Pilots who film coastlines, ridges and building sites from the air need a small four-rotor aircraft, flown by hand through a live video picture. It must go far, stay up long and be repaired beside the car. The product is a 7-inch long-range FPV quadcopter, sold ready to fly without its battery. It sits in the middle of its market: price matters, but so does surviving a season.

It must take what pilots already own:
- six-cell packs with an XT60 plug
- three-blade 7-inch propellers with a 5 mm bore and 7 mm hub
- an analogue camera 19 mm wide with M2 side threads
- a video transmitter on a 30.5 mm square of M3 holes
- a 140 mm stalk antenna with an SMA thread

The battery (up to 1.1 kg) and an action camera (0.2 kg) ride on top. Owners may add a satellite receiver up to 18 mm square. A bent arm must be changeable without soldering or taking out the electronics. It flies in dry weather and lands in grass and dust.

| Target or limit | Value |
|---|---|
| Yearly volume | 2,000 |
| Payload | 1.3 kg |
| Supply | 22.2 V nominal |
| Peak lift of each rotor | 25 N |
| Downward load on the top | 70 N |
| Flight with full payload | 30 min |
| Outline over turning propellers | 480 mm wide, 440 mm long at most |
| Height with antenna | 170 mm at most |
| Mass without payload | 660 g at most |
| Camera tilt, set by hand | 0 to 40° up |
| View free of propellers, seen from above | 70° at least |
| Air temperature | -20 to +35 °C |

**Design reasoning**

**What 100 N of lift does to a 2 kg aircraft**

1. **Load cases.** At the mass limit the aircraft takes off at 0.66 + 1.3 = 1.96 kg and hovers on 19.2 N, or 4.8 N a rotor. All four rotors at 25 N lift with 51 N for each kilogram. The payload then presses down with 1.3 × 51 = 66 N, or 70 N on a 550 g aircraft, which is the brief's load. Each arm carries 25 N upward at its end.

**Keeping the propellers out of the picture**

2. **A wide X.** The motors stand 254 mm apart across and 214 mm fore and aft, which leaves 36 mm between the front and rear discs. With the camera tilted to 40°, its worst position, the lens sees 81° between the front discs. A square X at the 440 mm limit would have 262 mm spacing. It would leave only 68° and lengthen each arm from 166 to 185 mm.

**Arms that can be lost one at a time**

3. **Four loose arms between two plates.** A one-piece X has fewer screws, but one bent arm scraps the centre and everything must come off it. Here each arm has an outer screw 39 mm from the centre and an open slot round the root screw at 12 mm. Remove the first, loosen the second, unscrew the motor, cut the tape, and the arm slides out with the leads still soldered. One shape serves all corners, because two arms lie on their other face.

4. **7075-T6, 5 mm thick, 10 mm wide at mid-span.** The free length beyond the clamp is 120 mm. The motor rises 25 × 120³ / (3 × 71,000 × 104) = 1.95 mm. The worst section is beside the outer screw: 25 × 127 / (11.7 × 5² / 6) = 65 MPa, far below the yield of about 500 MPa. Carbon laminate would save some 50 g over four arms. Aluminium dents where laminate splits, and it draws heat from the motors, so I accept the mass.

**A floor that steps down for the camera**

5. **Three plates.** The bottom plate runs forward and the middle plate runs aft. Both clamp the arm roots. The top plate stands on eight standoffs. This gives 27 mm of height over the electronics and 35 mm in the nose. At 40° the lens edge rises 14.4 mm above its pivot. With the pivot at mid-height, a 27 mm nose would leave it 13.5 mm.

6. **Phenolic laminate, 3 mm.** Carbon is stiffer, but it conducts and screens radio. The receiver's aerial lies on the middle plate, and bare solder joints stand close above it.
   - *Arm clamp:* the lifting arm bears on the middle plate's edge with 25 + 25 × 120 / 34 = 113 N, 7 mm beyond the screw. That gives 49 MPa.
   - *Top plate:* all 70 N at one point beside the paired windows gives 57 MPa. The sag is some 2 to 3 mm, and the nearest screw tips are 5 mm below.
   - Such laminate bears over 100 MPa in bending.

**Turning a 7-inch propeller without gears**

7. **Torque.** A 178 mm disc giving 25 N needs 25 × √(25 / (2 × 1.225 × 0.0248)) = 507 W of ideal power. At 60 % propeller efficiency and about 27,000 rpm that is 0.30 N m. A 1,300 rpm/V winding gives 7.3 mN m an ampere, so 42 A makes 0.31 N m. There is almost no reserve, so full lift is for seconds only. It also needs a fresh pack, since 27,000 rpm takes 20.8 V before any loss in windings and leads. The running rating is 0.14 N m.

8. **Bell and bearings.** A steel ring carries fourteen magnets and is pressed 0.08 mm tight on a spoked 7075 cap. At -20 °C the aluminium shrinks 0.014 mm more than the steel and the tolerances take up to 0.039 mm, so the ring still grips by 0.027 mm. The shaft runs in two 6 × 12 × 4 mm bearings. Thrust passes through the shaft bolt, an O-ring and a washer into the lower bearing, which sits against a shoulder.

**168 A in a 27 mm bay**

9. **Power.** Four motors at 42 A draw 168 A. The XT60 carries 180 A in bursts and 60 A steadily. One four-channel speed controller lies under the flight controller, both on rubber grommets. Two lugs bring the battery joints out from under the upper board, where an iron reaches them. A 35 V capacitor sits beside them, above the 25.2 V of a full pack.

10. **Leads.** Three 18 AWG leads lie on each arm under two wraps of tape. The plugs on each board differ in their number of ways, so none can be swapped.

11. **A roof without wires.** The tail mount cradles the XT60, and the top plate is only screwed to it. Ten screws free the roof. The eight over the standoffs are countersunk: at the front, button heads would stand 1.65 mm proud under any pack longer than about 130 mm, and a hard landing could drive them into its cells and set it alight. The other two lie beside the XT60, behind the pack.

**Two radios on one small body**

12. **Places.** The receiver sits in the nose, 122 mm from the transmitter. Its aerial still lies in the tail, close to the video antenna's jack, so radio range is to be tested. The video antenna leans back 35°. Upright on the same jack it would stand 176 mm high, over the limit. Leaning, it reaches 153 mm and stays inside the propellers' outline.

**Making 2,000 a year**

- Plates and camera cheeks: routed from sheet, with no tooling. Inside corners that take tabs are relieved for the cutter.
- Arms: milled from plate as one flat profile, then anodised.
- Standoffs: turned in 6061, tapped at both ends, anodised.
- Motor base and bell cap: turned, then milled. Threads and press seats are masked for anodising.
- Flux ring: turned from steel tube, blackened.
- Shaft: turned in 420 stainless, hardened, ground.
- Tail mount: printed in PETG. Its cradle slopes at 45° so that it needs no support.
- Transmitter tray and finned lid: milled in 6061, anodised.
- Boards: FR4, reflowed.
- Bought: stators, magnets, bearings, propellers, camera, transmitter board, receiver, antennas, XT60 with leads, and fasteners.

**Assembly**

1. Press shaft and ring onto each cap, bond the magnets, balance with putty.
2. Press the bearings into the base, bond the stator, lower the bell, fit washer, O-ring and bolt.
3. Fit press nuts, stack screws and short standoffs to the middle plate.
4. Clamp the arms with the bottom plate, which already carries the long standoffs. Screw on the motors.
5. Fit the speed controller, solder the motor leads and capacitor, tape the leads. Add the flight controller.
6. Fit transmitter, receiver, dipole and tail mount.
7. Lay in the XT60, solder its leads, press in the camera, push the plugs home.
8. Close the roof. Fit the antenna, then the propellers last.

**Check against the brief**

- Volume: not shown. No process needs a mould, but the machine and printing hours for 2,000 a year are to be worked out.
- Payload 1.3 kg: met; hover takes 19 of 100 N.
- Pilots' own parts: met; XT60, SMA thread, 19 mm camera and 30.5 mm square are as listed, and a 7 mm hub with its 6 mm nut fits the 14 mm stud.
- 22.2 V: met for flying; full lift needs a fresh pack, above the nominal voltage. A faster winding would help but draw more current, and the speed controller's cut-back at 175 A leaves only 175 - 168 = 7 A to spare. Will the buyer take 25 N on a fresh pack only?
- 25 N a rotor: met by the frame (arm 65 MPa, clamp 49 MPa). The lift itself is to be tested.
- 70 N on top: met, 57 MPa.
- 30 minutes: to be tested. Hover needs 171 W ideal, so about 340 W at half efficiency. With 10 W for radios and camera that is 175 Wh, or 159 Wh/kg from a 1.1 kg pack. Lithium-polymer holds about that with no reserve; lithium-ion holds more but may not give 168 A. Which pack does the buyer count on?
- Outline: met, 432 × 392 mm. Height: met, 153 mm.
- Mass: to be weighed. My budget is 550 g, but the pieces add up to an estimated 595 g before cables. The 660 g limit leaves 65 g for those and the boards' components, which aren't in the model yet.
- Tilt: met, 0 to 40°, stopped by slots in the cheeks.
- Free view: met, 81° at worst.
- Arm change without soldering: met.
- Satellite receiver: met; the tail mount has a seat of 25 × 18.5 mm.
- Temperature: the cold press fit is met; heat is to be tested. At full lift the transistors lose about 20 W, and the transmitter has no slipstream on the ground.
- Price: not costed.

Trade-offs, of which I accept only the bent arm:
- There is no fuse, so a short in the controller or leads could start a fire; the buyer must be asked whether to add one. The speed controller cuts all four motors back together at 175 A, below the plug's 180 A and still above the 168 A of full lift; a limit of 190 A would let the plug run 10 A over its burst rating. As the gaps are only 5 and 7 A, the current sensor's error and the real draw at full lift are to be checked before release.
- The motors are open to dust and water. The brief rules out only the wet, so landings in grass and dust are to be tested, and the vents screened if grit gets in.
- A bent aluminium arm stays bent.
- PETG may crack if the antenna takes a hard knock. Life over a season isn't shown: knocks and repeated full lift are to be tried, and whatever cracks made thicker.

design.py (build123d, millimetres) builds the pieces and their assembly, and ends with product, the parts list, where each made piece names the folder of its shop programs. Its other words: bodies: what moves as one, the first standing still; joins: how the copies of a body hold; joints: a tree, each at 0 in the pose drawn; holds_by: the pair that keeps a setting, or hand, or load; stops: copies that meet at the end of a range; cables: drawn only; order: each copy with the way it comes from, and how far; show: about six seconds of the product at work; in_place: wound, tied or threaded where it sits; yearly: how many are made in a year; spec: the ratings, loads, sizes and flows of such a product; drives: what moves each axis; tools: tool points with their payload; balances: it walks, flies, swims or balances; tolerances: datums, sizes and fits that matter, by piece. Part 1 of 2:

FILE: design.py
"""7-inch long-range FPV quadcopter: x to the right, y forward, z up, origin under the centre of the four motors."""
import math
from functools import cache

from build123d import *


# ---------------------------------------------------------------- frame
MOTOR_X, MOTOR_Y = 127, 107
ARM_ANGLE = math.degrees(math.atan2(MOTOR_Y, MOTOR_X))
ARM_REACH = math.hypot(MOTOR_X, MOTOR_Y)
PLATE_T, ARM_T, CHEEK_T = 3, 5, 2  # sheet thicknesses
M3_HOLE, M3_CORE, M3_SINK = 3.2, 2.5, 6.72  # clearance hole to ISO 273 fine, tap drill, countersink for ISO 10642
BUTTON_HEAD = 1.65  # the aircraft stands on the screw heads
SHORT_POST = 27
LONG_POST = SHORT_POST + PLATE_T + ARM_T
POST_D, POST_THREAD, POST_DRILL = 6, 7, 10
Z_BOTTOM = BUTTON_HEAD
Z_ARM = Z_BOTTOM + PLATE_T
Z_MIDDLE = Z_ARM + ARM_T
Z_DECK = Z_MIDDLE + PLATE_T
Z_TOP = Z_DECK + SHORT_POST
Z_ROOF = Z_TOP + PLATE_T
SIDES = (-1, 1)
POST_X, TAIL_POST_X = 13, 10
NOSE_POST_Y, FRONT_POST_Y, REAR_POST_Y, TAIL_POST_Y = 94.5, 53.5, -38.5, -93
LONG_POSTS = [(s * POST_X, y) for y in (NOSE_POST_Y, FRONT_POST_Y) for s in SIDES]
TAIL_POSTS = [(s * TAIL_POST_X, TAIL_POST_Y) for s in SIDES]
SHORT_POSTS = [(s * POST_X, REAR_POST_Y) for s in SIDES] + TAIL_POSTS
CORNERS = [(-1, 1), (1, 1), (1, -1), (-1, -1)]  # front left, front right, rear right, rear left
ARM_W, ARM_NOSE = 10, 20  # width at mid-span; bumper beyond the motor's axis
ARM_OUTER, ARM_INNER = 39, 12  # screws along the arm
ARM_ROOT, ROOT_GAP = 7, 0.1  # the four roots meet under the stack
ROOT_WINDOW_AT, ROOT_WINDOW = (25, 0.5), (18, 10)  # between the arm's screws: saves weight and passes the key for the stack screw
WAIST, CROTCH = (22, 4), (20, 28.5)  # corners of the clamp plates beside and between the arms
LOBE = 46  # the clamp plates end here along the arm
SHAFT_WAY = 9  # hole under the motor's shaft bolt
NUT_SEAT = 4.2  # hole for an M3 press nut
KEY_HOLE = 4.2  # lets a key reach the stack screws from below
WINDOW_R, WINDOW_X, WINDOW_STEP, WINDOW_CORNER = 4.5, 6, 9, 0.8  # hexagonal windows
NOSE_WINDOW_Y, FRONT_WINDOW_Y = 74, 34.5
WINDOWS = [(s * WINDOW_X, y) for y in (NOSE_WINDOW_Y, FRONT_WINDOW_Y) for s in SIDES]
CENTRE_WINDOWS = [(0, NOSE_WINDOW_Y + WINDOW_STEP), (0, NOSE_WINDOW_Y - WINDOW_STEP), (0, FRONT_WINDOW_Y + WINDOW_STEP), (0, 0)]
FLOOR_WINDOW_R, FLOOR_WINDOWS = 5.5, [(x, y - 1.5) for x, y in WINDOWS] + [(0, 0)]
SLOT_X, SLOT_Y, SLOT_L, SLOT_W = 3.4, -58.5, 29, 4
NOSE_Y, TOP_END, MIDDLE_END = 99, -97.5, -105
TOP_OUTLINE = [(17.2, NOSE_Y, 1), (17.2, 89.5, 1), (14.5, 86.5, 2), (14.5, 61, 2), (17.2, 58, 1), (17.2, 47.5, 1), (14.5, 44.5, 2), (14.5, 22.5, 2),
               (18.5, 18, 1), (18.5, -18, 1), (14.5, -22.5, 2), (14.5, -33.5, 2), (17, -35.5, 1), (17, -41.5, 1), (14.5, -44, 2), (13, -77, 10),
               (14, -82, 10), (14, TOP_END, 3)]  # right half: x, y, corner radius

# ---------------------------------------------------------------- motor 2807, 1300 rpm/V, 12 slots, 14 poles; z from the arm's face
BELL_D, RING_WALL = 33.5, 1.4  # the wall carries the magnets' flux below the steel's knee
RING_BORE = BELL_D - 2 * RING_WALL
STATOR_D, STACK_H, STATOR_BORE, TEETH, END_TURN = 28, 7, 14, 12, 2.2
AIR_GAP, POLES, MAGNET_W, MAGNET_H = 0.25, 14, 5.4, 8
GLUE = 0.04  # play on the diameter of a bonded seat
BASE_D, BASE_T, BASE_PCD, BASE_COLLAR = 26, 4, 19, 15.2
BASE_SCALLOP = 4.6  # ways for air and leads between the screws
BEARING_BORE, BEARING_D, BEARING_W, BEARING_STOP = 6, 12, 4, 10.6  # MR126ZZ
BEARING_SEAT = BEARING_D - 0.01  # M7, as for a small bearing in light alloy
JOURNAL = BEARING_BORE - 0.01  # g6: the bell pulls out by hand, and the O-ring's thrust reaches both bearings
Z_STATOR = 7.5
Z_TUBE = Z_STATOR + STACK_H
Z_LOW_BEARING, Z_HIGH_BEARING = 2.5, Z_TUBE - BEARING_W
Z_MAGNET = Z_STATOR + (STACK_H - MAGNET_H) / 2
Z_RING, Z_RING_TOP = 5, 16.5
RIB_H, SPIGOT_BORE = 0.7, 29  # ribs on the cap that space the magnets
COLLAR_D, COLLAR_H = 7.5, 0.8
Z_HUB = Z_TUBE + COLLAR_H
Z_ROOM, Z_RIM, Z_CROWN, Z_SEAT = 17.3, 18.8, 19.8, 20.5
SEAT_D, HUB_D, RIM_CHAMFER = 13.5, 11, 1
SPOKES, SPOKE_W, SPOKE_GAP, VENT_IN, VENT_OUT, VENT_CORNER = 5, 1.3, 2.8, 7.2, 14.3, 1.3  # five pairs of spokes
SERRATIONS, SERRATION = 12, 0.3  # V grooves in the propeller's seat
PRESS = 0.03  # interference of the ground shaft in the reamed cap
SPIGOT_D = RING_BORE + 0.08  # the flux ring is pressed on, so that it runs true to the shaft
PUTTY_W, PUTTY_T, PUTTY_H = 6, 1, 1.4  # each bell is spun and trimmed to grade G6.3 (0.07 g mm) with putty in the ring's lip
BELL_ANGLES = (32, 10, 2, 43)
STUD_D, STUD_L, STUD_PITCH, STUD_RELIEF = 5, 14, 0.8, 1.6  # M5 propeller stud
WASHER_T, ORING_CORD, ORING_GAP, BOLT_HEAD_D, BOLT_HEAD_H, BOLT_L = 0.5, 1, 0.8, 8, 1.5, 5
Z_SHAFT = Z_LOW_BEARING - WASHER_T - ORING_GAP
SHAFT_THREAD = 6.5  # M3 in the shaft's lower end

# ---------------------------------------------------------------- propeller 7 x 3.5, three blades
BLADES, PROP_HUB_D, PROP_HUB_H, PROP_BORE, PROP_DRAFT, BORE_DRAFT = 3, 13.5, 7, 5.1, 1, 0.07
CORE_PCD, CORE_D, CORE_DEPTH = 9.3, 2, 5  # pockets in the hub, between the blades' roots
CAMBER, ROOT_BLEND = 0.045, 1.4  # of the chord; radius from blade to hub
# radius, trailing edge y, leading edge y, trailing edge z, leading edge z, thickness, trailing edge's thickness
BLADE = [(2, -3.5, 3.4, 2.4, 3.9, 3.2, 1.2), (10, -5, 6.5, 1.7, 4.7, 2.9, 0.9), (17, -6, 9.6, 0.4, 5.7, 2.4, 0.5), (25, -6.5, 11.6, -0.7, 6.2, 2, 0.3),
         (35, -6.4, 12.6, -0.8, 6.1, 1.8, 0.3), (47, -5.5, 12.6, 0.3, 5.8, 1.55, 0.3), (59, -4.2, 11.8, 1.5, 5.3, 1.3, 0.3), (70, -2.9, 10.4, 2.3, 5, 1.1, 0.3),
         (78, -1.9, 9.2, 2.8, 4.8, 1, 0.3), (83, -1.3, 8, 3.1, 4.7, 0.9, 0.3), (86, -1, 6.6, 3.2, 4.5, 0.8, 0.3), (87.8, -0.8, 4.9, 3.3, 4.2, 0.7, 0.3),
         (88.8, -0.7, 2.6, 3.4, 3.9, 0.6, 0.3)]
PROP_ANGLES = (80, 68, 57, 43)
NUT_FLATS, NUT_HEX, NUT_H, NUT_FLANGE = 8, 4.2, 6, 11.8  # M5 flange nut with a nylon insert, low pattern

# ---------------------------------------------------------------- board stack, 30.5 mm pattern
STACK_PITCH, BOARD_HOLE, BOARD_T, BOARD_CORNER = 30.5, 4, 1.6, 3
STACK = [(i * STACK_PITCH / 2, j * STACK_PITCH / 2) for i, j in CORNERS]
ESC_W, ESC_L, FC_W = 44.5, 41, 37
M3_NUT_H, GROMMET_D, GROMMET_LIP = 2.4, 6, 3
GROMMET_H = 2 * GROMMET_LIP + BOARD_T
Z_GROMMET = Z_DECK + M3_NUT_H
Z_ESC = Z_GROMMET + GROMMET_LIP
Z_FC = Z_ESC + GROMMET_H
PHASE_X, PHASE_YS, PHASE_PAD = 20.6, (13.5, 8.5, 3.5), (2.6, 3.8)  # motor pads on both edges of the speed controller
BATTERY_X, BATTERY_Y, BATTERY_PAD = 6.4, -17.8, (11, 7.2)
LUG_X, LUG_W, LUG_END, LUG_CORNER = 9, 6.6, -26.5, 1  # two lugs beside the capacitor bring the battery leads' joints out from under the flight controller
BATTERY_JOINT_Y, BATTERY_JOINT = -23.6, (5.4, 4.6, 4.8)
PHASE_WIRE, BATTERY_WIRE, SIGNAL_WIRE = 2.2, 4.4, 0.8  # silicone 18, 12 and 28 AWG
CAPACITOR_D, CAPACITOR_L, CAPACITOR_Y, CAPACITOR_PITCH, CAPACITOR_LEAD = 10, 20, -23.5, 5, 0.6
Z_CAPACITOR = Z_ESC + BOARD_T + CAPACITOR_LEAD / 2
SOCKET_L, SOCKET_H, PLUG_OUT = 4.25, 2.9, 2  # JST SH, 1 mm pitch
HARNESS_X, CAMERA_SOCKET_X, VIDEO_SOCKET_X, RADIO_SOCKET_X = 4.5, -6.5, -4.5, 4.5
ESC_MOUTH, FC_MOUTH = ESC_L / 2 - 0.8, FC_W / 2 - 0.8  # the sockets' mouths from the boards' centre
HARNESS = ("GND", "VBAT", "M1", "M2", "M3", "M4", "CURRENT", "TELEMETRY")
VIDEO_LEAD = ("+9V", "GND", "GND", "VIDEO", "VTX_CONTROL")  # five ways, so that it and the receiver's four-way plug can't change places
TAPES_AT, TAPE_W, TAPE_T = (80, 136), 15, 0.3  # two wraps on each arm

# ---------------------------------------------------------------- video transmitter, 30.5 mm pattern
VTX_Y, VTX_W, VTX_L, VTX_EAR = -66, 33, 28, 2.9
VTX_HOLES = [(x, y + VTX_Y) for x, y in STACK]
DECK_WINDOWS = [(0, 0)] + [(i * WINDOW_X, VTX_Y + j * WINDOW_STEP) for i, j in CORNERS]  # air for the boards
SPACER_H, TRAY_H, TRAY_FLOOR, VTX_BOARD_T, LID_H, LID_EAR_H, LID_ROOM = 3, 2.5, 1.2, 1, 8, 5, 3.4
VTX_ROOM = (28, 23, 3.2)  # width, length, corner radius
FINS, FIN_PITCH, FIN_T, FIN_IN, FIN_OUT, FIN_H = 7, 2.9, 1.2, 7, 18, 3
FLUTE_X, EAR_STEP, SOCKET_NOTCH_W = FIN_OUT - 0.3, 11.25, 8
SHIELD, SHIELD_H = (18, 12), 2.2  # can over the power amplifier
UFL_AT, UFL_D, UFL_H, UFL_WELL, UFL_TURN = (-10.3, -9.3), 2, 1.2, 5.2, 20  # the antenna socket lies in a well that is open from above
COAX_NOTCH_W = 2.6  # from the well to the left edge, behind the last fin
COAX_NOTCH_Y = UFL_AT[1] - (UFL_WELL - COAX_NOTCH_W) / 2
BUTTON_Y, BUTTON_W, BUTTON_H, BUTTON_OUT, BUTTON_NOTCH_W = 0, 3, 1.6, 19, 4  # channel button in the left side
Z_TRAY = Z_DECK + SPACER_H
Z_VTX_BOARD = Z_TRAY + TRAY_H
Z_LID = Z_VTX_BOARD + VTX_BOARD_T

# ---------------------------------------------------------------- battery connector, tail, antennas, receiver
XT_Y, XT_W, XT_L, XT_UP, XT_PINS, XT_SCREWS, XT_FLANGE, XT_CUP = -83.2, 15.8, 8.3, 4, 7.2, 21, 3, 5.5  # XT60E panel plug
XT_HOLE, XT_PLAY, XT_FLANGE_W = 2.7, 0.2, 27.5
XT_CAP_W, XT_CAP_L, XT_CAP_H = 13.6, 7, 6.5  # insulating cap over the solder cups
CRADLE_FRONT, CRADLE_FLOOR = -81, 1  # two brackets of the tail mount hold the plug ready for the top plate, which thus carries no wire
TAIL_W, TAIL_FRONT, TAIL_END, TAIL_END_H, TAIL_RIM, TAIL_SEAT = 30, -88.2, -133.5, 13, 2.5, 2
TAIL_TUNNEL, TAIL_WALL, SLEEVE_BORE = 8.4, 2.5, 6.3  # the pigtail's tunnel keeps the jack's hexagon from turning
CRUSH_RIBS, CRUSH_W, CRUSH_BORE = 3, 1.2, 5.92  # ribs in each sleeve grip the standoff
WIRE_WAY = (6, 2)  # from the tunnel to the satellite receiver's seat
SMA_Y, SMA_Z, SMA_LEAN, SMA_HOLE, SMA_THREAD, SMA_PITCH, SMA_FLATS = -104.5, 36, 35, 6.6, 6.35, 0.706, 8  # SMA, 1/4-36
SMA_STUD, SMA_WASHER, SMA_NUT, SMA_PLUG_AT, SMA_PLUG_L = 9.5, 0.6, 2, 5.5, 8
STALK_D, STALK = 3.8, [(0, 23), (1.3, 34), (3.5, 50), (4.4, 68), (2.8, 88), (-0.8, 106), (-5.2, 123.5)]  # bent by hand: sideways, along
STALK_END_LEAN, HEAD_D, HEAD_L = 16, 14, 15
DIPOLE_Y, DIPOLE_SPAN, DIPOLE_HUB_D, DIPOLE_HUB_L, DIPOLE_PLAY = -101.2, 50, 4, 28, 0.15
RX_W, RX_L, RX_H, RX_Y, RX_PAD = 11, 18, 3.2, 56, 1.1  # on the floor of the nose, away from the transmitter

# ---------------------------------------------------------------- camera, 19 mm micro size
CAMERA_W, CAMERA_Y, CAMERA_TILT, TILT_RANGE = 19, 84, 20, 40
CAMERA_Z = Z_ARM + LONG_POST / 2
CAMERA_BACK, CAMERA_FRONT, LENS_D, LENS_END = -6, 4, 14, 14.4
LOCK_R, M2_HOLE = 6, 2.2  # second screw under the pivot, in a curved slot
M2_WASHER = (2.2, 5, 0.3)  # ISO 7089
CHEEK_L, TAB_L, RELIEF_R = 14, 8, 0.9
TAB_PRESS, TAB_LEAD = 0.06, 0.4  # the lower tab is tight along its slot; lead-in of both tabs
TAB_PLAY, POCKET_DEPTH = 0.2, 2  # the upper tab enters a blind pocket under the top plate
CHEEK_PAD_T, CHEEK_SQUEEZE = 1, 0.2  # rubber in that pocket presses the cheek onto the bottom plate
CHEEK_X = (CAMERA_W + CHEEK_T) / 2
CHEEKS = [(s * CHEEK_X, CAMERA_Y) for s in SIDES]

UP = (Align.CENTER, Align.CENTER, Align.MIN)
DOWN = (Align.CENTER, Align.CENTER, Align.MAX)


def on_arm(along, across, corner=(1, 1)):
    """A place on an arm in the frame's x, y; across counts toward the body's nose or tail."""
    c, s = math.cos(math.radians(ARM_ANGLE)), math.sin(math.radians(ARM_ANGLE))
    return corner[0] * (along * c - across * s), corner[1] * (along * s + across * c)


def in_arm(x, y):
    """The front right arm's own coordinates of a place in the frame."""
    c, s = math.cos(math.radians(ARM_ANGLE)), math.sin(math.radians(ARM_ANGLE))
    return x * c + y * s, y * c - x * s


ARM_SCREWS = [on_arm(u, 0, corner) for corner in CORNERS for u in (ARM_OUTER, ARM_INNER)]
FLARE = [(49, ARM_W / 2), (LOBE, 5.7)]  # the root's straight flare leaves the arm; the clamp plates' corner on it
SWEEP = [(64, -ARM_W / 2), (LOBE, -6.3), (34, -8.2)]  # the root's curved side


def outline(corners):
    """A face from corners (x, y, radius)."""
    with BuildSketch(mode=Mode.PRIVATE) as sketch:
        Polygon(*[c[:2] for c in corners], align=None)
        for x, y, radius in corners:
            if radius:
                fillet(sketch.vertices().sort_by_distance((x, y, 0))[0], radius)
    face = sketch.face()
    return face if face.normal_at().Z > 0 else -face


def both_sides(half):
    return half[::-1] + [(-x, y, r) for x, y, r in half]


def hexagon(radius):
    return outline([(radius * math.sin(k * math.pi / 3), -radius * math.cos(k * math.pi / 3), WINDOW_CORNER) for k in range(6)])


def xt_section(grow=0.0):
    """The XT60's keyed section: round at the minus end, square at the plus end."""
    x, y = XT_W / 2 + grow, XT_L / 2 + grow
    return outline([(x, -y, 1), (x, y, 1), (-x, y, y - 0.4), (-x, -y, y - 0.4)])


def tab_slot(play=0.0):
    """For a cheek's tab, relieved at the corners."""
    with BuildSketch(mode=Mode.PRIVATE) as slot:
        Rectangle(CHEEK_T + play, TAB_L + play)
        with GridLocations(CHEEK_T + play, TAB_L + play - RELIEF_R * math.sqrt(3), 2, 2):
            Circle(RELIEF_R)
    return slot.sketch


def turned(profile):
    """A solid of revolution about z from corners (radius, z)."""
    with BuildPart(mode=Mode.PRIVATE) as part:
        with BuildSketch(Plane.XZ):
            Polygon(*profile, align=None)
        revolve(axis=Axis.Z)
    return part.part


def lobes():
    """Right half of the clamp plates round the arm roots, from the front crotch to the rear one."""
    front = [(*CROTCH, 2), (*on_arm(*FLARE[1]), 3), (*on_arm(*SWEEP[1]), 3), (*on_arm(*SWEEP[2]), 40), (*WAIST, 4)]
    return front + [(x, -y, r) for x, y, r in front[::-1]]


# ================================================================ frame
def make_arm():
    """One arm serves all four corners: two of them lie on their other face."""
    m = ARM_REACH
    tip_x, tip_y = ARM_ROOT / math.cos(math.radians(ARM_ANGLE)), ARM_ROOT / math.sin(math.radians(ARM_ANGLE))
    pad = [(m - 16, ARM_W / 2, 8), (m - 8, 12, 6), (m + 8, 12, 8), (m + 15, 3, 3), (m + ARM_NOSE, 2.4, 1.5)]
    with BuildPart() as arm:
        with BuildSketch():
            add(outline([(*in_arm(tip_x, ROOT_GAP), 0.5), (*in_arm(WAIST[0], ROOT_GAP), 0.5), (*in_arm(*WAIST), 4), (*SWEEP[2], 40), (*SWEEP[1], 60), (*SWEEP[0], 100),
                         *[(u, -v, r) for u, v, r in pad], *pad[::-1], (*FLARE[0], 10), (*in_arm(*CROTCH), 0), (*in_arm(ROOT_GAP, 20), 0.5), (*in_arm(ROOT_GAP, tip_y), 0.5)]))
            SlotCenterPoint((ARM_ROOT, 0), (ARM_INNER, 0), M3_HOLE, mode=Mode.SUBTRACT)  # open, so that the arm slides out
            with Locations(ROOT_WINDOW_AT):
                SlotOverall(*ROOT_WINDOW, mode=Mode.SUBTRACT)
        extrude(amount=ARM_T)
        with Locations((ARM_OUTER, 0)):
            Hole(M3_HOLE / 2)
        with Locations((m, 0)):
            Hole(SHAFT_WAY / 2)
            with PolarLocations(BASE_PCD / 2, 4, 45):
                Hole(M3_HOLE / 2)
    return arm.part


def make_top_plate():
    with BuildPart() as plate:
        with BuildSketch():
            add(outline(both_sides(TOP_OUTLINE)))
            with Locations(*WINDOWS, *CENTRE_WINDOWS):
                add(hexagon(WINDOW_R), mode=Mode.SUBTRACT)
            with Locations(*[(s * SLOT_X, SLOT_Y) for s in SIDES]):
                SlotOverall(SLOT_L, SLOT_W, rotation=90, mode=Mode.SUBTRACT)
            with Locations((0, XT_Y)):
                add(xt_section(XT_PLAY), mode=Mode.SUBTRACT)
        extrude(amount=PLATE_T)
        with Locations(*[(x, y, PLATE_T) for x, y in LONG_POSTS + SHORT_POSTS]):  # flush under the battery
            CounterSinkHole(M3_HOLE / 2, M3_SINK / 2, counter_sink_angle=90)
        with Locations(*[(s * XT_SCREWS / 2, XT_Y) for s in SIDES]):
            Hole(XT_HOLE / 2)
        with BuildSketch(), Locations(*CHEEKS):
            add(tab_slot(TAB_PLAY))
        extrude(amount=POCKET_DEPTH, mode=Mode.SUBTRACT)
    return plate.part


def make_middle_plate():
    """Clamps the arm roots from above and runs aft as the floor of the tail."""
    ear, (front, rear) = STACK_PITCH / 2 + 3, (VTX_Y + STACK_PITCH / 2, VTX_Y - STACK_PITCH / 2)
    tail = [(17.5, -29, 2), (16.2, -44, 3), (ear, front + 3, 2), (ear, front - 3, 2), (15, front - 7, 3), (15, rear + 7, 3), (ear, rear + 3, 2),
            (ear, rear - 2.5, 2), (14, rear - 6, 3), (14, MIDDLE_END, 3)]
    with BuildPart() as plate:
        with BuildSketch():
            add(outline(both_sides(lobes() + tail)))
            with Locations(*DECK_WINDOWS):
                add(hexagon(WINDOW_R), mode=Mode.SUBTRACT)
        extrude(amount=PLATE_T)
        with Locations(*SHORT_POSTS, *VTX_HOLES):
            Hole(M3_HOLE / 2)
        with Locations(*ARM_SCREWS):
            Hole(NUT_SEAT / 2)
        with Locations(Plane.XY.reverse()), Locations(*STACK):  # the stack screws' heads lie flush over the arms
            CounterSinkHole(M3_HOLE / 2, M3_SINK / 2, counter_sink_angle=90)
    return plate.part


def make_bottom_plate():
    """Clamps the arm roots from below and runs forward as the floor of the nose."""
    nose = [(16.8, NOSE_Y - 0.3, 2), (16.8, 90, 1), (14, 87, 2), (14, 61, 2), (16.8, 57.5, 2), (18.3, 29, 1.6)]
    with BuildPart() as plate:
        with BuildSketch():
            add(outline(both_sides(nose + [(22, 29.3, 3)] + lobes()[1:])))
            with Locations(*FLOOR_WINDOWS):
                add(hexagon(FLOOR_WINDOW_R), mode=Mode.SUBTRACT)
            with Locations(*CHEEKS):
                add(tab_slot(), mode=Mode.SUBTRACT)
        extrude(amount=PLATE_T)
        with Locations(*LONG_POSTS, *ARM_SCREWS):
            Hole(M3_HOLE / 2)
        with Locations(*STACK):
            Hole(KEY_HOLE / 2)
    return plate.part


def make_camera_cheek():
    """Lies flat: x points forward and y up from the pivot."""
    high, swing = LONG_POST / 2, TILT_RANGE - math.degrees((M2_HOLE - 2) / LOCK_R)
    foot, shoulder, head = -high - PLATE_T + TAB_PLAY, high - TAB_PLAY, high + POCKET_DEPTH - CHEEK_PAD_T + CHEEK_SQUEEZE
    with BuildPart() as cheek:
        with BuildSketch() as shape:
            with Locations((0, (shoulder - high) / 2)):
                RectangleRounded(CHEEK_L, shoulder + high, 0.5)
            for root, end, length in ((-high, foot, TAB_L + TAB_PRESS), (shoulder, head, TAB_L)):
                with Locations((0, end / 2)):
                    Rectangle(length, abs(end))
                with Locations((0, root)), GridLocations(length + 2 * RELIEF_R, 0, 2, 1):
                    Circle(RELIEF_R, mode=Mode.SUBTRACT)
            levels = shape.vertices().group_by(Axis.Y)
            chamfer(levels[0] + levels[-1], TAB_LEAD)
            SlotArc(Edge.make_circle(LOCK_R, start_angle=-90 + (TILT_RANGE - swing) / 2, end_angle=-90 + (TILT_RANGE + swing) / 2), M2_HOLE, mode=Mode.SUBTRACT)
            with Locations((0, 10)):
                add(hexagon(WINDOW_R), mode=Mode.SUBTRACT)
        extrude(amount=CHEEK_T)
        Hole(M2_HOLE / 2)
    return cheek.part


def standoff(length):
    r, point = POST_D / 2, M3_CORE / 2 / math.tan(math.radians(59))
    end = [(0, POST_DRILL + point), (M3_CORE / 2, POST_DRILL), (M3_CORE / 2, POST_THREAD), (1.5, POST_THREAD), (1.5, 0.2), (1.7, 0), (r - 0.3, 0), (r, 0.3)]
    with BuildPart() as post:
        add(turned(end + [(x, length - z) for x, z in end[::-1]]))
    return post.part


def make_long_standoff():
    return standoff(LONG_POST)


def make_short_standoff():
    return standoff(SHORT_POST)


SMA_FACE = Plane((0, SMA_Y, SMA_Z), (1, 0, 0), (0, -math.sin(math.radians(SMA_LEAN)), math.cos(math.radians(SMA_LEAN))))


def make_tail_mount():
    """Sleeved on the tail standoffs; carries the SMA jack, cradles the XT60, shuts the dipole in, and has a seat for a satellite receiver. z from the deck."""
    face = Plane(SMA_FACE.origin - Vector(0, 0, Z_DECK), SMA_FACE.x_dir, SMA_FACE.z_dir)
    slope, high, ledge = math.tan(math.radians(SMA_LEAN)), SHORT_POST, SHORT_POST - XT_FLANGE
    crest, knee = SMA_Y + (high - face.origin.Z) / slope, (SMA_Y - 6, face.origin.Z - 6 * slope)
    roof = lambda y: face.origin.Z + (y - SMA_Y) * slope - TAIL_WALL / math.cos(math.radians(SMA_LEAN))
    groove, back = DIPOLE_HUB_D / 2 + DIPOLE_PLAY, knee[0] + 1.5
    with BuildPart() as mount:
        with BuildSketch(Plane.YZ):
            Polygon((TAIL_FRONT, 0), (TAIL_FRONT, high), (crest, high), knee, (TAIL_END, TAIL_END_H), (TAIL_END, 0), align=None)
        extrude(amount=TAIL_W / 2, both=True)
        with BuildSketch():
            with Locations((0, (TAIL_FRONT + TAIL_END) / 2)):
                RectangleRounded(TAIL_W, TAIL_FRONT - TAIL_END, 1.5)
        extrude(amount=SHORT_POST, mode=Mode.INTERSECT)
        with BuildSketch(Plane.YZ):  # the cradle, sloped below so that it prints without support
            Polygon((TAIL_FRONT - 2, high), (TAIL_FRONT - 2, ledge - CRADLE_FLOOR + TAIL_FRONT - 2 - CRADLE_FRONT), (CRADLE_FRONT, ledge - CRADLE_FLOOR), (CRADLE_FRONT, high), align=None)
        extrude(amount=TAIL_W / 2, both=True)
        with BuildSketch(Plane.XY.offset(ledge)), Locations((0, XT_Y)):
            SlotOverall(XT_FLANGE_W + 2 * XT_PLAY, XT_L + 2 * XT_PLAY)
        extrude(amount=XT_FLANGE, mode=Mode.SUBTRACT)
        with Locations((0, XT_Y, ledge)), GridLocations(XT_SCREWS, 0, 2, 1):  # room for the screws' tips
            Hole(M3_HOLE / 2, CRADLE_FLOOR)
        with Locations((0, TAIL_FRONT, 0)):
            Box(XT_CAP_W + 1, 2 * XT_L, high, align=(Align.CENTER, Align.MIN, Align.MIN), mode=Mode.SUBTRACT)
        with BuildSketch(Plane.YZ):  # the seat between its rims
            Polygon((knee[0] - 1, knee[1]), (knee[0] - 1, knee[1] - TAIL_SEAT), (TAIL_END + TAIL_RIM + 1, TAIL_END_H + 1 - TAIL_SEAT), (TAIL_END + TAIL_RIM + 1, knee[1]), align=None)
        extrude(amount=TAIL_W / 2 - TAIL_RIM, both=True, mode=Mode.SUBTRACT)
        with BuildSketch(Plane.YZ):  # tunnel under the jack
            Polygon((TAIL_FRONT, 0), (TAIL_FRONT, high - 2), (crest + 1.5, high - 2), (crest, roof(crest)), (back, roof(back)), (back, 0), align=None)
        extrude(amount=TAIL_TUNNEL / 2, both=True, mode=Mode.SUBTRACT)
        with BuildSketch(Plane.YZ):  # groove for the dipole
            with Locations((DIPOLE_Y, 0)):
                Polygon((-groove, 0), (groove, 0), (groove, 1.5 * groove), (0.5 * groove, 2 * groove), (-0.5 * groove, 2 * groove), (-groove, 1.5 * groove), align=None)
        extrude(amount=TAIL_W, both=True, mode=Mode.SUBTRACT)
        with BuildSketch():  # ribbed pockets from below save weight
            with Locations((0, (knee[0] + TAIL_END) / 2)), GridLocations(9.2, 0, 3, 1):
                RectangleRounded(7.6, knee[0] - TAIL_END - 4, 1)
        extrude(amount=TAIL_END_H - TAIL_SEAT - 1.2, mode=Mode.SUBTRACT)
        with Locations((0, knee[0] - 1, knee[1] - TAIL_SEAT - WIRE_WAY[1] - 1)):
            Box(WIRE_WAY[0], WIRE_WAY[0], WIRE_WAY[1], align=UP, mode=Mode.SUBTRACT)
            Box(WIRE_WAY[0], WIRE_WAY[0] / 2, high, align=(Align.CENTER, Align.MAX, Align.MIN), mode=Mode.SUBTRACT)
        with BuildSketch(), Locations(*TAIL_POSTS):
            Circle(SLEEVE_BORE / 2)
            with PolarLocations(SLEEVE_BORE / 2, CRUSH_RIBS, 90):
                Rectangle(CRUSH_W, CRUSH_W, mode=Mode.SUBTRACT)
            Circle(CRUSH_BORE / 2)
        extrude(amount=high, mode=Mode.SUBTRACT)
        with Locations(face):
            Cylinder(SMA_HOLE / 2, 2 * TAIL_WALL + 1, mode=Mode.SUBTRACT)
    return mount.part


# ================================================================ motor
def make_motor_base():
    seat, tube, stop = BEARING_SEAT / 2, STATOR_BORE / 2, BEARING_STOP / 2
    with BuildPart() as base:
        add(turned([(seat + 0.3, 0), (BASE_D / 2 - 0.3, 0), (BASE_D / 2, 0.3), (BASE_D / 2, BASE_T - 0.5), (BASE_D / 2 - 0.5, BASE_T), (BASE_COLLAR / 2, BASE_T),
                    (BASE_COLLAR / 2, Z_STATOR), (tube, Z_STATOR), (tube, Z_TUBE - 0.3), (tube - 0.3, Z_TUBE), (seat + 0.3, Z_TUBE), (seat, Z_TUBE - 0.3),
                    (seat, Z_HIGH_BEARING), (stop, Z_HIGH_BEARING), (stop, Z_LOW_BEARING + BEARING_W), (seat, Z_LOW_BEARING + BEARING_W), (seat, 0.3)]))
        with PolarLocations(BASE_D / 2, 4):
            Hole(BASE_SCALLOP)
        with PolarLocations(BASE_PCD / 2, 4, 45):
            Hole(1.5)
    return base.part


def make_bell_cap():
    r, bore, spigot, z_rib = BELL_D / 2, BEARING_BORE / 2, SPIGOT_D / 2, Z_MAGNET + MAGNET_H - RIB_H
    with BuildPart() as cap:
        add(turned([(bore + 0.3, Z_HUB), (HUB_D / 2, Z_HUB), (HUB_D / 2, Z_ROOM), (SPIGOT_BORE / 2, Z_ROOM), (SPIGOT_BORE / 2, z_rib), (spigot - 0.3, z_rib),
                    (spigot, z_rib + 0.3), (spigot, Z_RING_TOP), (r, Z_RING_TOP), (r, Z_RIM - RIM_CHAMFER), (r - RIM_CHAMFER, Z_RIM), (SEAT_D / 2, Z_CROWN),
                    (SEAT_D / 2, Z_SEAT), (bore, Z_SEAT), (bore, Z_HUB + 0.3)]))
        with BuildSketch() as vents:
            Circle(VENT_OUT)
            Circle(VENT_IN, mode=Mode.SUBTRACT)
            with PolarLocations(VENT_OUT, SPOKES), GridLocations(0, SPOKE_GAP + SPOKE_W, 1, 2):
                Rectangle(2 * (VENT_OUT - VENT_IN) + 2, SPOKE_W, mode=Mode.SUBTRACT)
            fillet(vents.vertices(), VENT_CORNER)
        extrude(amount=Z_SEAT, mode=Mode.SUBTRACT)
        with Locations((0, 0, z_rib)), PolarLocations(spigot, POLES):  # a notch for each magnet
            Box(5, MAGNET_W + 0.1, 2 * RIB_H, mode=Mode.SUBTRACT)
        with Locations((0, 0, Z_SEAT)), PolarLocations(SEAT_D / 3, SERRATIONS):
            Box(SEAT_D / 2, SERRATION * math.sqrt(2), SERRATION * math.sqrt(2), rotation=(45, 0, 0), mode=Mode.SUBTRACT)
    return cap.part


def make_flux_ring():
    r, bore = BELL_D / 2, RING_BORE / 2
    with BuildPart() as ring:
        add(turned([(bore + 0.2, Z_RING), (r - 0.2, Z_RING), (r, Z_RING + 0.2), (r, Z_RING_TOP - 0.2), (r - 0.2, Z_RING_TOP), (bore + 0.3, Z_RING_TOP),
                    (bore, Z_RING_TOP - 0.3), (bore, Z_RING + 0.2)]))
    return ring.part


def make_motor_shaft():
    journal, seat, stud, core, top = JOURNAL / 2, (BEARING_BORE + PRESS) / 2, STUD_D / 2, M3_CORE / 2, Z_SEAT + STUD_L
    shoulder = Z_SEAT - 0.3
    with BuildPart() as shaft:
        add(turned([(1.7, Z_SHAFT), (journal - 0.3, Z_SHAFT), (journal, Z_SHAFT + 0.3), (journal, Z_TUBE), (COLLAR_D / 2, Z_TUBE), (COLLAR_D / 2, Z_HUB), (seat, Z_HUB),
                    (seat, shoulder - 0.3), (seat - 0.3, shoulder), (2.1, shoulder), (2.1, shoulder + STUD_RELIEF), (stud, shoulder + STUD_RELIEF), (stud, top - 0.5),
                    (stud - 0.5, top), (core, top), (core, Z_SHAFT + SHAFT_THREAD), (1.5, Z_SHAFT + SHAFT_THREAD), (1.5, Z_SHAFT + 0.2)]))
    return shaft.part


@cache
def make_stator_core():
    with BuildPart() as core:
        with BuildSketch(Plane.XY.offset(Z_STATOR)):
            Circle(STATOR_D / 2)
            Circle(STATOR_D / 2 - 0.8, mode=Mode.SUBTRACT)
            with PolarLocations(STATOR_D / 2, TEETH, 180 / TEETH):
                Rectangle(3, 1.4, mode=Mode.SUBTRACT)  # slot openings
            with PolarLocations(10.7, TEETH):
                Rectangle(5.6, 2.2)
            Circle(8.4)
            Circle((STATOR_BORE + GLUE) / 2, mode=Mode.SUBTRACT)
        extrude(amount=STACK_H)
    return core.part


def make_stator_winding():
    middle, high = Z_STATOR + STACK_H / 2, STACK_H + 2 * END_TURN
    with BuildPart() as coil:
        for radius, wide in ((8.6, 4.2), (12.7, 6)):
            with BuildSketch(Plane.YZ.offset(radius)), Locations((0, middle)):
                RectangleRounded(wide, high, wide / 2 - 0.5)
        loft()
        with Locations((10, 0, middle)):
            Box(10, 2.2, STACK_H, mode=Mode.SUBTRACT)
    with BuildPart() as winding:
        with PolarLocations(0, TEETH):
            add(coil.part)
        low = Z_STATOR - END_TURN
        add(turned([(9.2, low - 0.3), (10.6, low - 0.3), (10.6, low + 0.8), (9.2, low + 0.8)]))  # links from coil to coil
    return winding.part


def make_magnet():
    with BuildPart() as magnet:
        with BuildSketch(Plane.XY.offset(Z_MAGNET)):
            Circle((RING_BORE - GLUE) / 2)
            Circle(STATOR_D / 2 + AIR_GAP, mode=Mode.SUBTRACT)
            with Locations((RING_BORE / 2, 0)):
                Rectangle(6, MAGNET_W, mode=Mode.INTERSECT)
        extrude(amount=MAGNET_H)
    return magnet.part


def make_putty():
    """A dab on the light side of the bell; its size and place come from the balancing machine."""
    with BuildPart() as dab:
        with BuildSketch(Plane.XY.offset(Z_MAGNET - PUTTY_H - 0.2)):
            Circle(RING_BORE / 2)
            Circle(RING_BORE / 2 - PUTTY_T, mode=Mode.SUBTRACT)
            with Locations((RING_BORE / 2, 0)):
                Rectangle(PUTTY_W, PUTTY_W, mode=Mode.INTERSECT)
        extrude(amount=PUTTY_H)
    return dab.part


def make_bearing_outer():
    r, w = BEARING_D / 2, BEARING_W
    return turned([(3.95, 0.3), (5.2, 0.3), (5.2, 0), (r - 0.15, 0), (r, 0.15), (r, w - 0.15), (r - 0.15, w), (5.2, w), (5.2, w - 0.3), (3.95, w - 0.3)])


def sleeve(bore, outside, high):
    with BuildPart() as ring:
        Cylinder(outside / 2, high, align=UP)
        Hole(bore / 2)
    return ring.part


def make_oring():
    with BuildPart() as ring:
        Torus((BEARING_BORE + ORING_CORD) / 2, ORING_CORD / 2)
    return ring.part


# ================================================================ propeller
def mean_line(row, s):
    """The blade's cambered middle at the share s of the chord, from the leading edge."""
    x, y_trail, y_lead, z_trail, z_lead = row[:5]
    return Vector(x, y_lead + (y_trail - y_lead) * s, z_lead + (z_trail - z_lead) * s + 4 * CAMBER * (y_lead - y_trail) * s * (1 - s))


def aerofoil(row):
    points, (thick, edge) = [], row[5:]
    for k in range(-7, 8):
        s = 1 - math.cos(k * math.pi / 14)
        half = (thick - edge) * 1.3 * math.sqrt(s) * (1 - s) + edge / 2 * min(1, 6 * math.sqrt(s))
        points.append(mean_line(row, s) + Vector(0, 0, math.copysign(half, k)))
    return Wire([Edge.make_spline(points, parameters=list(range(len(points)))), Edge.make_line(points[-1], points[0])])


@cache
def make_propeller_ccw():
    with BuildPart() as propeller:
        with BuildSketch(), Locations(Rot(0, 0, 180 / BLADES)):
            Circle(PROP_HUB_D / 2)
        extrude(amount=PROP_HUB_H, taper=PROP_DRAFT)
        with PolarLocations(0, BLADES):
            add(Solid.make_loft([aerofoil(row) for row in BLADE]))
        wall = propeller.faces().filter_by(GeomType.CONE)[0]
        fillet(wall.edges().filter_by(GeomType.BSPLINE), ROOT_BLEND)
        Cone(PROP_BORE / 2 + BORE_DRAFT, PROP_BORE / 2, PROP_HUB_H, align=UP, mode=Mode.SUBTRACT)
        with PolarLocations(CORE_PCD / 2, BLADES, 180 / BLADES):
            Cone(CORE_D / 2, CORE_D / 2 - 0.1, CORE_DEPTH, align=UP, mode=Mode.SUBTRACT)
    return propeller.part


def make_propeller_cw():
    with BuildPart() as propeller:
        add(mirror(make_propeller_ccw(), Plane.XZ, mode=Mode.PRIVATE))
    return propeller.part


# ================================================================ boards
def board(width, length, lugs=()):
    with BuildPart() as bare:
        with BuildSketch() as shape:
            RectangleRounded(width, length, BOARD_CORNER)
            for x in lugs:
                with Locations((x, LUG_END / 2)):
                    Rectangle(LUG_W, -LUG_END)
                fillet(shape.vertices().filter_by(lambda v: v.Y < 0 and abs(abs(v.X - x) - LUG_W / 2) < 0.01), LUG_CORNER)
        extrude(amount=BOARD_T)
        with Locations(*STACK):
            Hole(BOARD_HOLE / 2)
    return bare.part


def make_speed_controller():
    return board(ESC_W, ESC_L, [s * LUG_X for s in SIDES])


def make_flight_controller():
    return board(FC_W, FC_W)


def make_grommet():
    r, waist = GROMMET_D / 2, BOARD_HOLE / 2
    half = [(1.5, 0), (r - 0.6, 0), (r, 0.8), (r, GROMMET_LIP), (waist, GROMMET_LIP)]
    return turned(half + [(x, GROMMET_H - z) for x, z in half[::-1]])


def solder_joint(width, length, high):
    with BuildPart() as joint:
        with BuildSketch():
            RectangleRounded(width, length, 0.48 * min(width, length))
        extrude(amount=high)
        fillet(joint.faces().sort_by(Axis.Z)[-1].edges(), 0.44 * min(width, length))
    return joint.part


def make_capacitor():
    """Lies along y, its leads on the battery pads."""
    with BuildPart() as can:
        Cylinder(CAPACITOR_D / 2, CAPACITOR_L, rotation=(90, 0, 0), align=UP)
        fillet(can.edges().filter_by(GeomType.CIRCLE), 0.7)
        with GridLocations(CAPACITOR_PITCH, 0, 2, 1):
            Cylinder(CAPACITOR_LEAD / 2, BATTERY_Y - CAPACITOR_Y + 1, rotation=(-90, 0, 0), align=UP)
    return can.part


def pad(width, length, high):
    with BuildPart() as foam:
        Box(width, length, high, align=UP)
    return foam.part


def plug_tongue(ways, tight=0.0):
    """Keyed by lying off the socket's middle, with a rib along one side."""
    with BuildPart(mode=Mode.PRIVATE) as tongue:
        with Locations((0, -1.5, 1.3)):
            Box(ways + 0.4 + tight, 3, 1.6 + tight)
        with Locations((ways / 2, -1.5, 2.2)):
            Box(0.4, 3, 0.4)
    return tongue.part


def socket(ways):
    """JST SH side-entry socket; its mouth lies at the origin and faces +y."""
    with BuildPart() as body:
        Box(ways + 2, SOCKET_L, SOCKET_H, align=(Align.CENTER, Align.MAX, Align.MIN))
        add(plug_tongue(ways), mode=Mode.SUBTRACT)
    return body.part


def plug(ways):
    with BuildPart() as body:
        with Locations((0, PLUG_OUT / 2, SOCKET_H / 2)):
            Box(ways + 2, PLUG_OUT, SOCKET_H - 0.3)
        add(plug_tongue(ways, tight=0.06))
    return body.part


# ================================================================ video transmitter
def vtx_outline():
    with BuildSketch(mode=Mode.PRIVATE) as shape:
        Rectangle(VTX_W, VTX_L)
        with Locations(*STACK):
            Circle(VTX_EAR)
        fillet(shape.vertices().filter_by(lambda v: abs(abs(v.Y) - VTX_L / 2) < 0.01 and abs(v.X) < STACK_PITCH / 2), 1.4)
    return shape.sketch


def make_vtx_tray():
    with BuildPart() as tray:
        with BuildSketch():
            add(vtx_outline())
        extrude(amount=TRAY_H)
        with BuildSketch(Plane.XY.offset(TRAY_FLOOR)):
            RectangleRounded(*VTX_ROOM)
        extrude(amount=TRAY_H, mode=Mode.SUBTRACT)
        with Locations(*STACK):
            Hole(M3_HOLE / 2)
    return tray.part


def make_vtx_lid():
    """The heat sink: a flat back, and fins that run out over both sides."""
    finned = (FINS - 1) * FIN_PITCH + FIN_T
    with BuildPart() as lid:
        with BuildSketch():
            add(vtx_outline())
            Rectangle(2 * FIN_OUT, finned)
            with GridLocations(2 * FLUTE_X, FIN_PITCH, 2, FINS - 1):  # the gaps run on down the sides
                Circle((FIN_PITCH - FIN_T) / 2, mode=Mode.SUBTRACT)
        extrude(amount=LID_H)
        with BuildSketch(Plane.XY.offset(LID_H)):
            with GridLocations(2 * FIN_OUT, FIN_PITCH, 2, FINS - 1):
                SlotOverall(2 * (FIN_OUT - FIN_IN), FIN_PITCH - FIN_T)
        extrude(amount=-FIN_H, mode=Mode.SUBTRACT)
        with BuildSketch(Plane.XY.offset(LID_EAR_H)):  # the ears lie lower
            with GridLocations(2 * EAR_STEP + 12, 2 * EAR_STEP + 12, 2, 2):
                RectangleRounded(12, 12, 3.2)
        extrude(amount=LID_H, mode=Mode.SUBTRACT)
        with BuildSketch():
            RectangleRounded(*VTX_ROOM)
            with Locations((0, VTX_L / 2)):
                Rectangle(SOCKET_NOTCH_W, 8)  # for the signal socket
            with Locations((-VTX_W / 2, BUTTON_Y)):
                Rectangle(8, BUTTON_NOTCH_W)  # for the button
        extrude(amount=LID_ROOM, mode=Mode.SUBTRACT)
        with BuildSketch():  # the pigtail is pressed on and lifted off with the lid in place
            with Locations(UFL_AT):
                Circle(UFL_WELL / 2)
            with Locations((UFL_AT[0], COAX_NOTCH_Y)):
                Rectangle(FIN_OUT, COAX_NOTCH_W, align=(Align.MAX, Align.CENTER))
        extrude(amount=LID_H, mode=Mode.SUBTRACT)
        with Locations(*STACK):
            Hole(1.5)
    return lid.part


def make_vtx_board():
    with BuildPart() as unit:
        with BuildSketch():
            add(vtx_outline())
        extrude(amount=VTX_BOARD_T)
        with Locations(*STACK):
            Hole(M3_HOLE / 2)
        with Locations((0, 0, VTX_BOARD_T)):
            Box(*SHIELD, SHIELD_H, align=UP)
            with Locations(UFL_AT):
                Cylinder(UFL_D / 2, UFL_H, align=UP)  # U.FL socket
            with Locations((-BUTTON_OUT, BUTTON_Y)):
                Box(BUTTON_OUT - VTX_ROOM[0] / 2 + 1, BUTTON_W, BUTTON_H, align=(Align.MIN, Align.CENTER, Align.MIN))
    return unit.part


def make_pigtail_plug():
    """U.FL; z = 0 is the board's face, and the coax leaves toward -x."""
    with BuildPart() as body:
        with Locations((0, 0, 0.4)):
            Cylinder(1.4, 2, align=UP)
        with Locations((-1.4, 0, 1.6)):
            Box(2.4, 1.6, 1.6)
        Cylinder((UFL_D - 0.04) / 2, UFL_H, align=UP, mode=Mode.SUBTRACT)
    return body.part


# ================================================================ connector, antennas, receiver, camera
def make_xt60_housing():
    """z = 0 is the flange's face under the top plate."""
    with BuildPart() as housing:
        with BuildSketch():
            SlotOverall(XT_FLANGE_W, XT_L)
        extrude(amount=-XT_FLANGE)
        with BuildSketch():
            add(xt_section())
        extrude(amount=PLATE_T + XT_UP)
        with BuildSketch(Plane.XY.offset(-0.5)):
            add(xt_section(-1))
        extrude(amount=PLATE_T + XT_UP + 1, mode=Mode.SUBTRACT)
        with Locations((0, 0, -0.5)), GridLocations(0, XT_L - 2, 1, 2):
            Box(1.4, 1.2, PLATE_T + XT_UP, align=UP)  # guide ribs
        with GridLocations(XT_PINS, 0, 2, 1):
            Hole(1.75)
        with GridLocations(XT_SCREWS, 0, 2, 1):
            Hole(1.25)  # captive M2.5 nuts
    return housing.part


def make_xt60_pin():
    top, cup = PLATE_T + XT_UP - 1, -XT_FLANGE - XT_CUP
    with BuildPart() as pin:
        add(turned([(0, cup), (2.3, cup), (2.3, -XT_FLANGE), (1.75, -XT_FLANGE), (1.75, top - 0.5), (1.3, top), (0.8, top), (0.8, 1), (0, 1)]))
        with Locations((0, 0, top)), PolarLocations(0, 2, 45, 180):
            Box(4, 0.4, 8, mode=Mode.SUBTRACT)
    return pin.part


def make_xt60_cap():
    """Covers the cups and their joints; the leads leave forward."""
    with BuildPart() as cap:
        with BuildSketch(Plane.XY.offset(-XT_FLANGE)):
            RectangleRounded(XT_CAP_W, XT_CAP_L, 1.5)
        extrude(amount=-XT_CAP_H)
        with Locations((0, 0, -XT_FLANGE)), GridLocations(XT_PINS, 0, 2, 1):
            Cylinder(2.3, XT_CUP, align=DOWN, mode=Mode.SUBTRACT)
        with Locations((0, 0, -XT_FLANGE - XT_CUP / 2)), GridLocations(XT_PINS, 0, 2, 1):
            Cylinder(BATTERY_WIRE / 2, XT_CAP_L, rotation=(-90, 0, 0), align=UP, mode=Mode.SUBTRACT)
    return cap.part


def hex_nut(bore, flats, high):
    with BuildPart() as nut:
        with BuildSketch():
            RegularPolygon(flats / 2, 6, major_radius=False)
        extrude(amount=high)
        r, edge = flats / 2, 0.06 * flats
        add(turned([(bore / 2, 0), (r - 0.01, 0), (1.2 * r, edge), (1.2 * r, high - edge), (r - 0.01, high), (bore / 2, high)]), mode=Mode.INTERSECT)
    return nut.part


def make_sma_jack():
    """z = 0 is the mount's outer face."""
    with BuildPart() as jack:
        with BuildSketch(Plane.XY.offset(-TAIL_WALL)):
            RegularPolygon(SMA_FLATS / 2, 6, major_radius=False, rotation=30)
        extrude(amount=-2)
        add(turned([(0, -10), (1.4, -10), (1.4, -7), (2.5, -7), (2.5, -TAIL_WALL), (SMA_THREAD / 2, -TAIL_WALL), (SMA_THREAD / 2, SMA_STUD), (0, SMA_STUD)]))
    return jack.part

def make_antenna_plug():
    with BuildPart() as coupling:
        with Locations((0, 0, SMA_PLUG_AT)):
            add(hex_nut(SMA_THREAD, SMA_FLATS, SMA_PLUG_L))
        with Locations((0, 0, SMA_STUD)):
            Cylinder(SMA_THREAD / 2 + 0.2, SMA_PLUG_AT + SMA_PLUG_L - SMA_STUD, align=UP)
    return coupling.part


STALK_END = Plane((STALK[-1][0], 0, STALK[-1][1]), z_dir=(-math.sin(math.radians(STALK_END_LEAN)), 0, math.cos(math.radians(STALK_END_LEAN))))


def make_antenna_stalk():
    start = SMA_PLUG_AT + SMA_PLUG_L
    with BuildPart() as stalk:
        with BuildLine() as path:
            Spline(*[(x, 0, z) for x, z in STALK], tangents=[(0, 0, 1), STALK_END.z_dir])
        with BuildSketch(Plane.XY.offset(STALK[0][1])):
            Circle(STALK_D / 2)
        sweep(path=path.line)
        add(turned([(0, start), (3.5, start), (3.5, 22), (2.9, 23.5), (2.9, 31), (0, 31)]))  # stepped heat-shrink
    return stalk.part


def make_antenna_head():
    with BuildPart() as head:
        Cylinder(HEAD_D / 2, HEAD_L, align=UP)
        fillet(head.edges().filter_by(GeomType.CIRCLE), 1.2)
        with Locations((0, 0, HEAD_L)):
            Cylinder(HEAD_D / 2 - 1.6, 0.5, mode=Mode.SUBTRACT)  # the end cap lies a little low
    return head.part


def make_dipole():
    r, hub, end = DIPOLE_HUB_D / 2, DIPOLE_HUB_L / 2, DIPOLE_SPAN / 2
    half = [(r, hub - 1), (0.8, hub + 1), (0.8, end - 3), (1, end - 3), (1, end), (0, end)]
    with BuildPart() as dipole:
        add(turned([(x, -z) for x, z in half[::-1]] + half), rotation=(0, 90, 0))
        with Locations((0, r, 0)):
            Box(TAIL_TUNNEL - 2 * DIPOLE_PLAY, 2 * r + 1, DIPOLE_HUB_D)  # the feed point
    return dipole.part


def make_receiver():
    with BuildPart() as receiver:
        Box(RX_W, RX_L, RX_H, align=UP)
        fillet(receiver.edges().filter_by(Axis.Y), 0.8)
    return receiver.part


CAMERA_SOCKET = Location((0, CAMERA_BACK, 3), (0, 0, 180))


def make_camera():
    """Looks along +y; the pivot is the x axis."""
    r = LENS_D / 2
    with BuildPart() as camera:
        with BuildSketch(Plane.XZ.offset(-CAMERA_FRONT)):
            RectangleRounded(CAMERA_W, CAMERA_W, 2)
        extrude(amount=CAMERA_FRONT - CAMERA_BACK)
        add(turned([(0, 0), (r + 0.5, 0), (r + 0.5, 6.5), (6, 6.5), (6, 8.5), (r, 9.5), (r, LENS_END - 0.4), (r - 0.4, LENS_END), (5, LENS_END), (5, LENS_END - 1), (0, LENS_END - 1)]), rotation=(-90, 0, 0))
        with Locations(*[(s * CAMERA_W / 2, 0, z) for s in SIDES for z in (0, -LOCK_R)]):
            Cylinder(1, 8, rotation=(0, 90, 0), mode=Mode.SUBTRACT)
        with Locations(CAMERA_SOCKET):
            add(plug_tongue(3), mode=Mode.SUBTRACT)
    return camera.part


def make_camera_lens():
    with BuildPart() as lens:
        with BuildSketch():
            with BuildLine():
                Polyline((0, LENS_END + 0.3), (0, LENS_END - 1), (5, LENS_END - 1), (5, LENS_END - 0.7))
                RadiusArc((5, LENS_END - 0.7), (0, LENS_END + 0.3), -13)
            make_face()
        revolve(axis=Axis.Y)
    return lens.part


def make_tape():
    """A wrap round the arm and its three leads; z from the arm's underside."""
    w, wire = ARM_W / 2, 1.5 * PHASE_WIRE + 0.3
    section = lambda t: outline([(w + t, -t, t), (w + t, ARM_T + t / 2, t), (wire + t / 2, ARM_T + PHASE_WIRE + 0.2 + t, 0.5 + t), (-wire - t / 2, ARM_T + PHASE_WIRE + 0.2 + t, 0.5 + t),
                                 (-w - t, ARM_T + t / 2, t), (-w - t, -t, t)])
    with BuildPart() as tape:
        with BuildSketch(Plane.YZ):
            add(section(TAPE_T))
            add(section(0), mode=Mode.SUBTRACT)
        extrude(amount=TAPE_W / 2, both=True)
    return tape.part


# ================================================================ standard parts
def screw(d, length, head, key, key_top, key_depth):
    with BuildPart() as part:
        add(turned([(0, -length), (0.38 * d, -length), (d / 2, 0.12 * d - length)] + head))
        with BuildSketch(Plane.XY.offset(key_top)):
            RegularPolygon(key / 2, 6, major_radius=False)
        extrude(amount=-key_depth, mode=Mode.SUBTRACT)
    return part.part


def button_screw(d, length):
    """ISO 7380."""
    r, high, key = {3: (2.85, BUTTON_HEAD, 2), 2.5: (2.35, 1.4, 1.5)}[d]
    with BuildPart() as part:
        with BuildSketch(Plane.XZ):
            with BuildLine():
                Polyline((0.42 * r, high), (0, high), (0, -length), (0.38 * d, -length), (d / 2, 0.12 * d - length), (d / 2, 0), (r, 0), (r, 0.15 * high))
                RadiusArc((r, 0.15 * high), (0.42 * r, high), -1.2 * r)
            make_face()
        revolve(axis=Axis.Z)
        with BuildSketch(Plane.XY.offset(high)):
            RegularPolygon(key / 2, 6, major_radius=False)
        extrude(amount=-0.7 * high, mode=Mode.SUBTRACT)
    return part.part


def sunk_screw(length):
    """ISO 10642, M3."""
    return screw(3, length, [(1.5, 1.5 - M3_SINK / 2), (M3_SINK / 2, 0), (0, 0)], 2, 0, 1.2)


def make_camera_screw():
    """ISO 4762, M2 x 5."""
    return screw(2, 5, [(1, 0), (1.9, 0), (1.9, 1.8), (1.75, 2), (0, 2)], 1.5, 2, 1.1)


def make_shaft_bolt():
    r = BOLT_HEAD_D / 2
    return screw(3, BOLT_L, [(1.5, 0), (r, 0), (r, BOLT_HEAD_H - 0.3), (r - 0.3, BOLT_HEAD_H), (0, BOLT_HEAD_H)], 2, BOLT_HEAD_H, 1.3)


def make_press_nut():
    return turned([(1.5, -0.9), (NUT_SEAT / 2, -0.9), (NUT_SEAT / 2, 0), (3.15, 0), (3.15, 1.5), (1.5, 1.5)])


def make_lock_nut():
    """ISO 10511, M3."""
    with BuildPart() as nut:
        add(hex_nut(3, 5.5, M3_NUT_H))
        add(turned([(1.5, M3_NUT_H), (2.6, M3_NUT_H), (2.6, 3.5), (2.2, 4), (1.5, 4)]))
    return nut.part


def make_prop_nut():
    with BuildPart() as nut:
        add(hex_nut(STUD_D, NUT_FLATS, NUT_HEX))
        add(turned([(STUD_D / 2, NUT_HEX), (3.8, NUT_HEX), (3.8, NUT_H - 0.6), (3.2, NUT_H), (STUD_D / 2, NUT_H)]))  # crown rolled over the insert
        add(turned([(STUD_D / 2, 0), (NUT_FLANGE / 2, 0), (NUT_FLANGE / 2, 1), (NUT_FLATS / 2 - 0.1, 1.9), (STUD_D / 2, 1.9)]))
    return nut.part


# ================================================================ places
OVER = Rot(180, 0, 0)
HEADINGS = [math.degrees(math.atan2(j * MOTOR_Y, i * MOTOR_X)) for i, j in CORNERS]
ARMS = [Pos(0, 0, Z_ARM) * Rot(0, 0, a) * (Pos(0, 0, ARM_T) * OVER if i * j < 0 else Pos()) for a, (i, j) in zip(HEADINGS, CORNERS)]
MOTORS = [Pos(i * MOTOR_X, j * MOTOR_Y, Z_MIDDLE) * Rot(0, 0, a) for a, (i, j) in zip(HEADINGS, CORNERS)]
ROTORS = [Pos(i * MOTOR_X, j * MOTOR_Y, Z_MIDDLE) * Rot(0, 0, a) for a, (i, j) in zip(BELL_ANGLES, CORNERS)]
PROPS = [Pos(i * MOTOR_X, j * MOTOR_Y, Z_MIDDLE + Z_SEAT) * Rot(0, 0, a) for a, (i, j) in zip(PROP_ANGLES, CORNERS)]
BASE_HOLES = PolarLocations(BASE_PCD / 2, 4, 45).local_locations
CAMERA = Pos(0, CAMERA_Y, CAMERA_Z) * Rot(CAMERA_TILT, 0, 0)
CAMERA_SCREWS = [CAMERA * Pos(s * (CAMERA_W / 2 + CHEEK_T), 0, z) * Rot(0, s * 90, 0) for z in (0, -LOCK_R) for s in SIDES]
SMA = Location(SMA_FACE)
Z_ESC_TOP, Z_FC_TOP = Z_ESC + BOARD_T, Z_FC + BOARD_T
Z_RX = Z_ARM + RX_PAD
UFL = Pos(UFL_AT[0], VTX_Y + UFL_AT[1], Z_LID) * Rot(0, 0, UFL_TURN)
AFT = Rot(0, 0, 180)
SOCKETS_8 = [Pos(HARNESS_X, ESC_MOUTH, Z_ESC_TOP), Pos(HARNESS_X, FC_MOUTH, Z_FC_TOP)]
SOCKETS_5 = [Pos(VIDEO_SOCKET_X, -FC_MOUTH, Z_FC_TOP) * AFT, Pos(0, VTX_Y + VTX_L / 2, Z_LID)]
SOCKET_4 = Pos(RADIO_SOCKET_X, -FC_MOUTH, Z_FC_TOP) * AFT
SOCKETS_3 = [Pos(CAMERA_SOCKET_X, FC_MOUTH, Z_FC_TOP), CAMERA * CAMERA_SOCKET]

if __name__ == "__main__":
    arm, cheek, long_post, short_post, tape = make_arm(), make_camera_cheek(), make_long_standoff(), make_short_standoff(), make_tape()
    base, core, winding, cap, ring = make_motor_base(), make_stator_core(), make_stator_winding(), make_bell_cap(), make_flux_ring()
    shaft, magnet, outer, inner = make_motor_shaft(), make_magnet(), make_bearing_outer(), sleeve(BEARING_BORE, 7.8, BEARING_W)
    washer, oring, bolt, putty = sleeve(6.1, 8, WASHER_T), make_oring(), make_shaft_bolt(), make_putty()
    cw, ccw, prop_nut = make_propeller_cw(), make_propeller_ccw(), make_prop_nut()
    m3x8, m3x12, m3x14, m25x6, m2x5 = button_screw(3, 8), button_screw(3, 12), button_screw(3, 14), button_screw(2.5, 6), make_camera_screw()
    sunk8, sunk25, press_nut, nut, lock_nut = sunk_screw(8), sunk_screw(25), make_press_nut(), hex_nut(3, 5.5, M3_NUT_H), make_lock_nut()
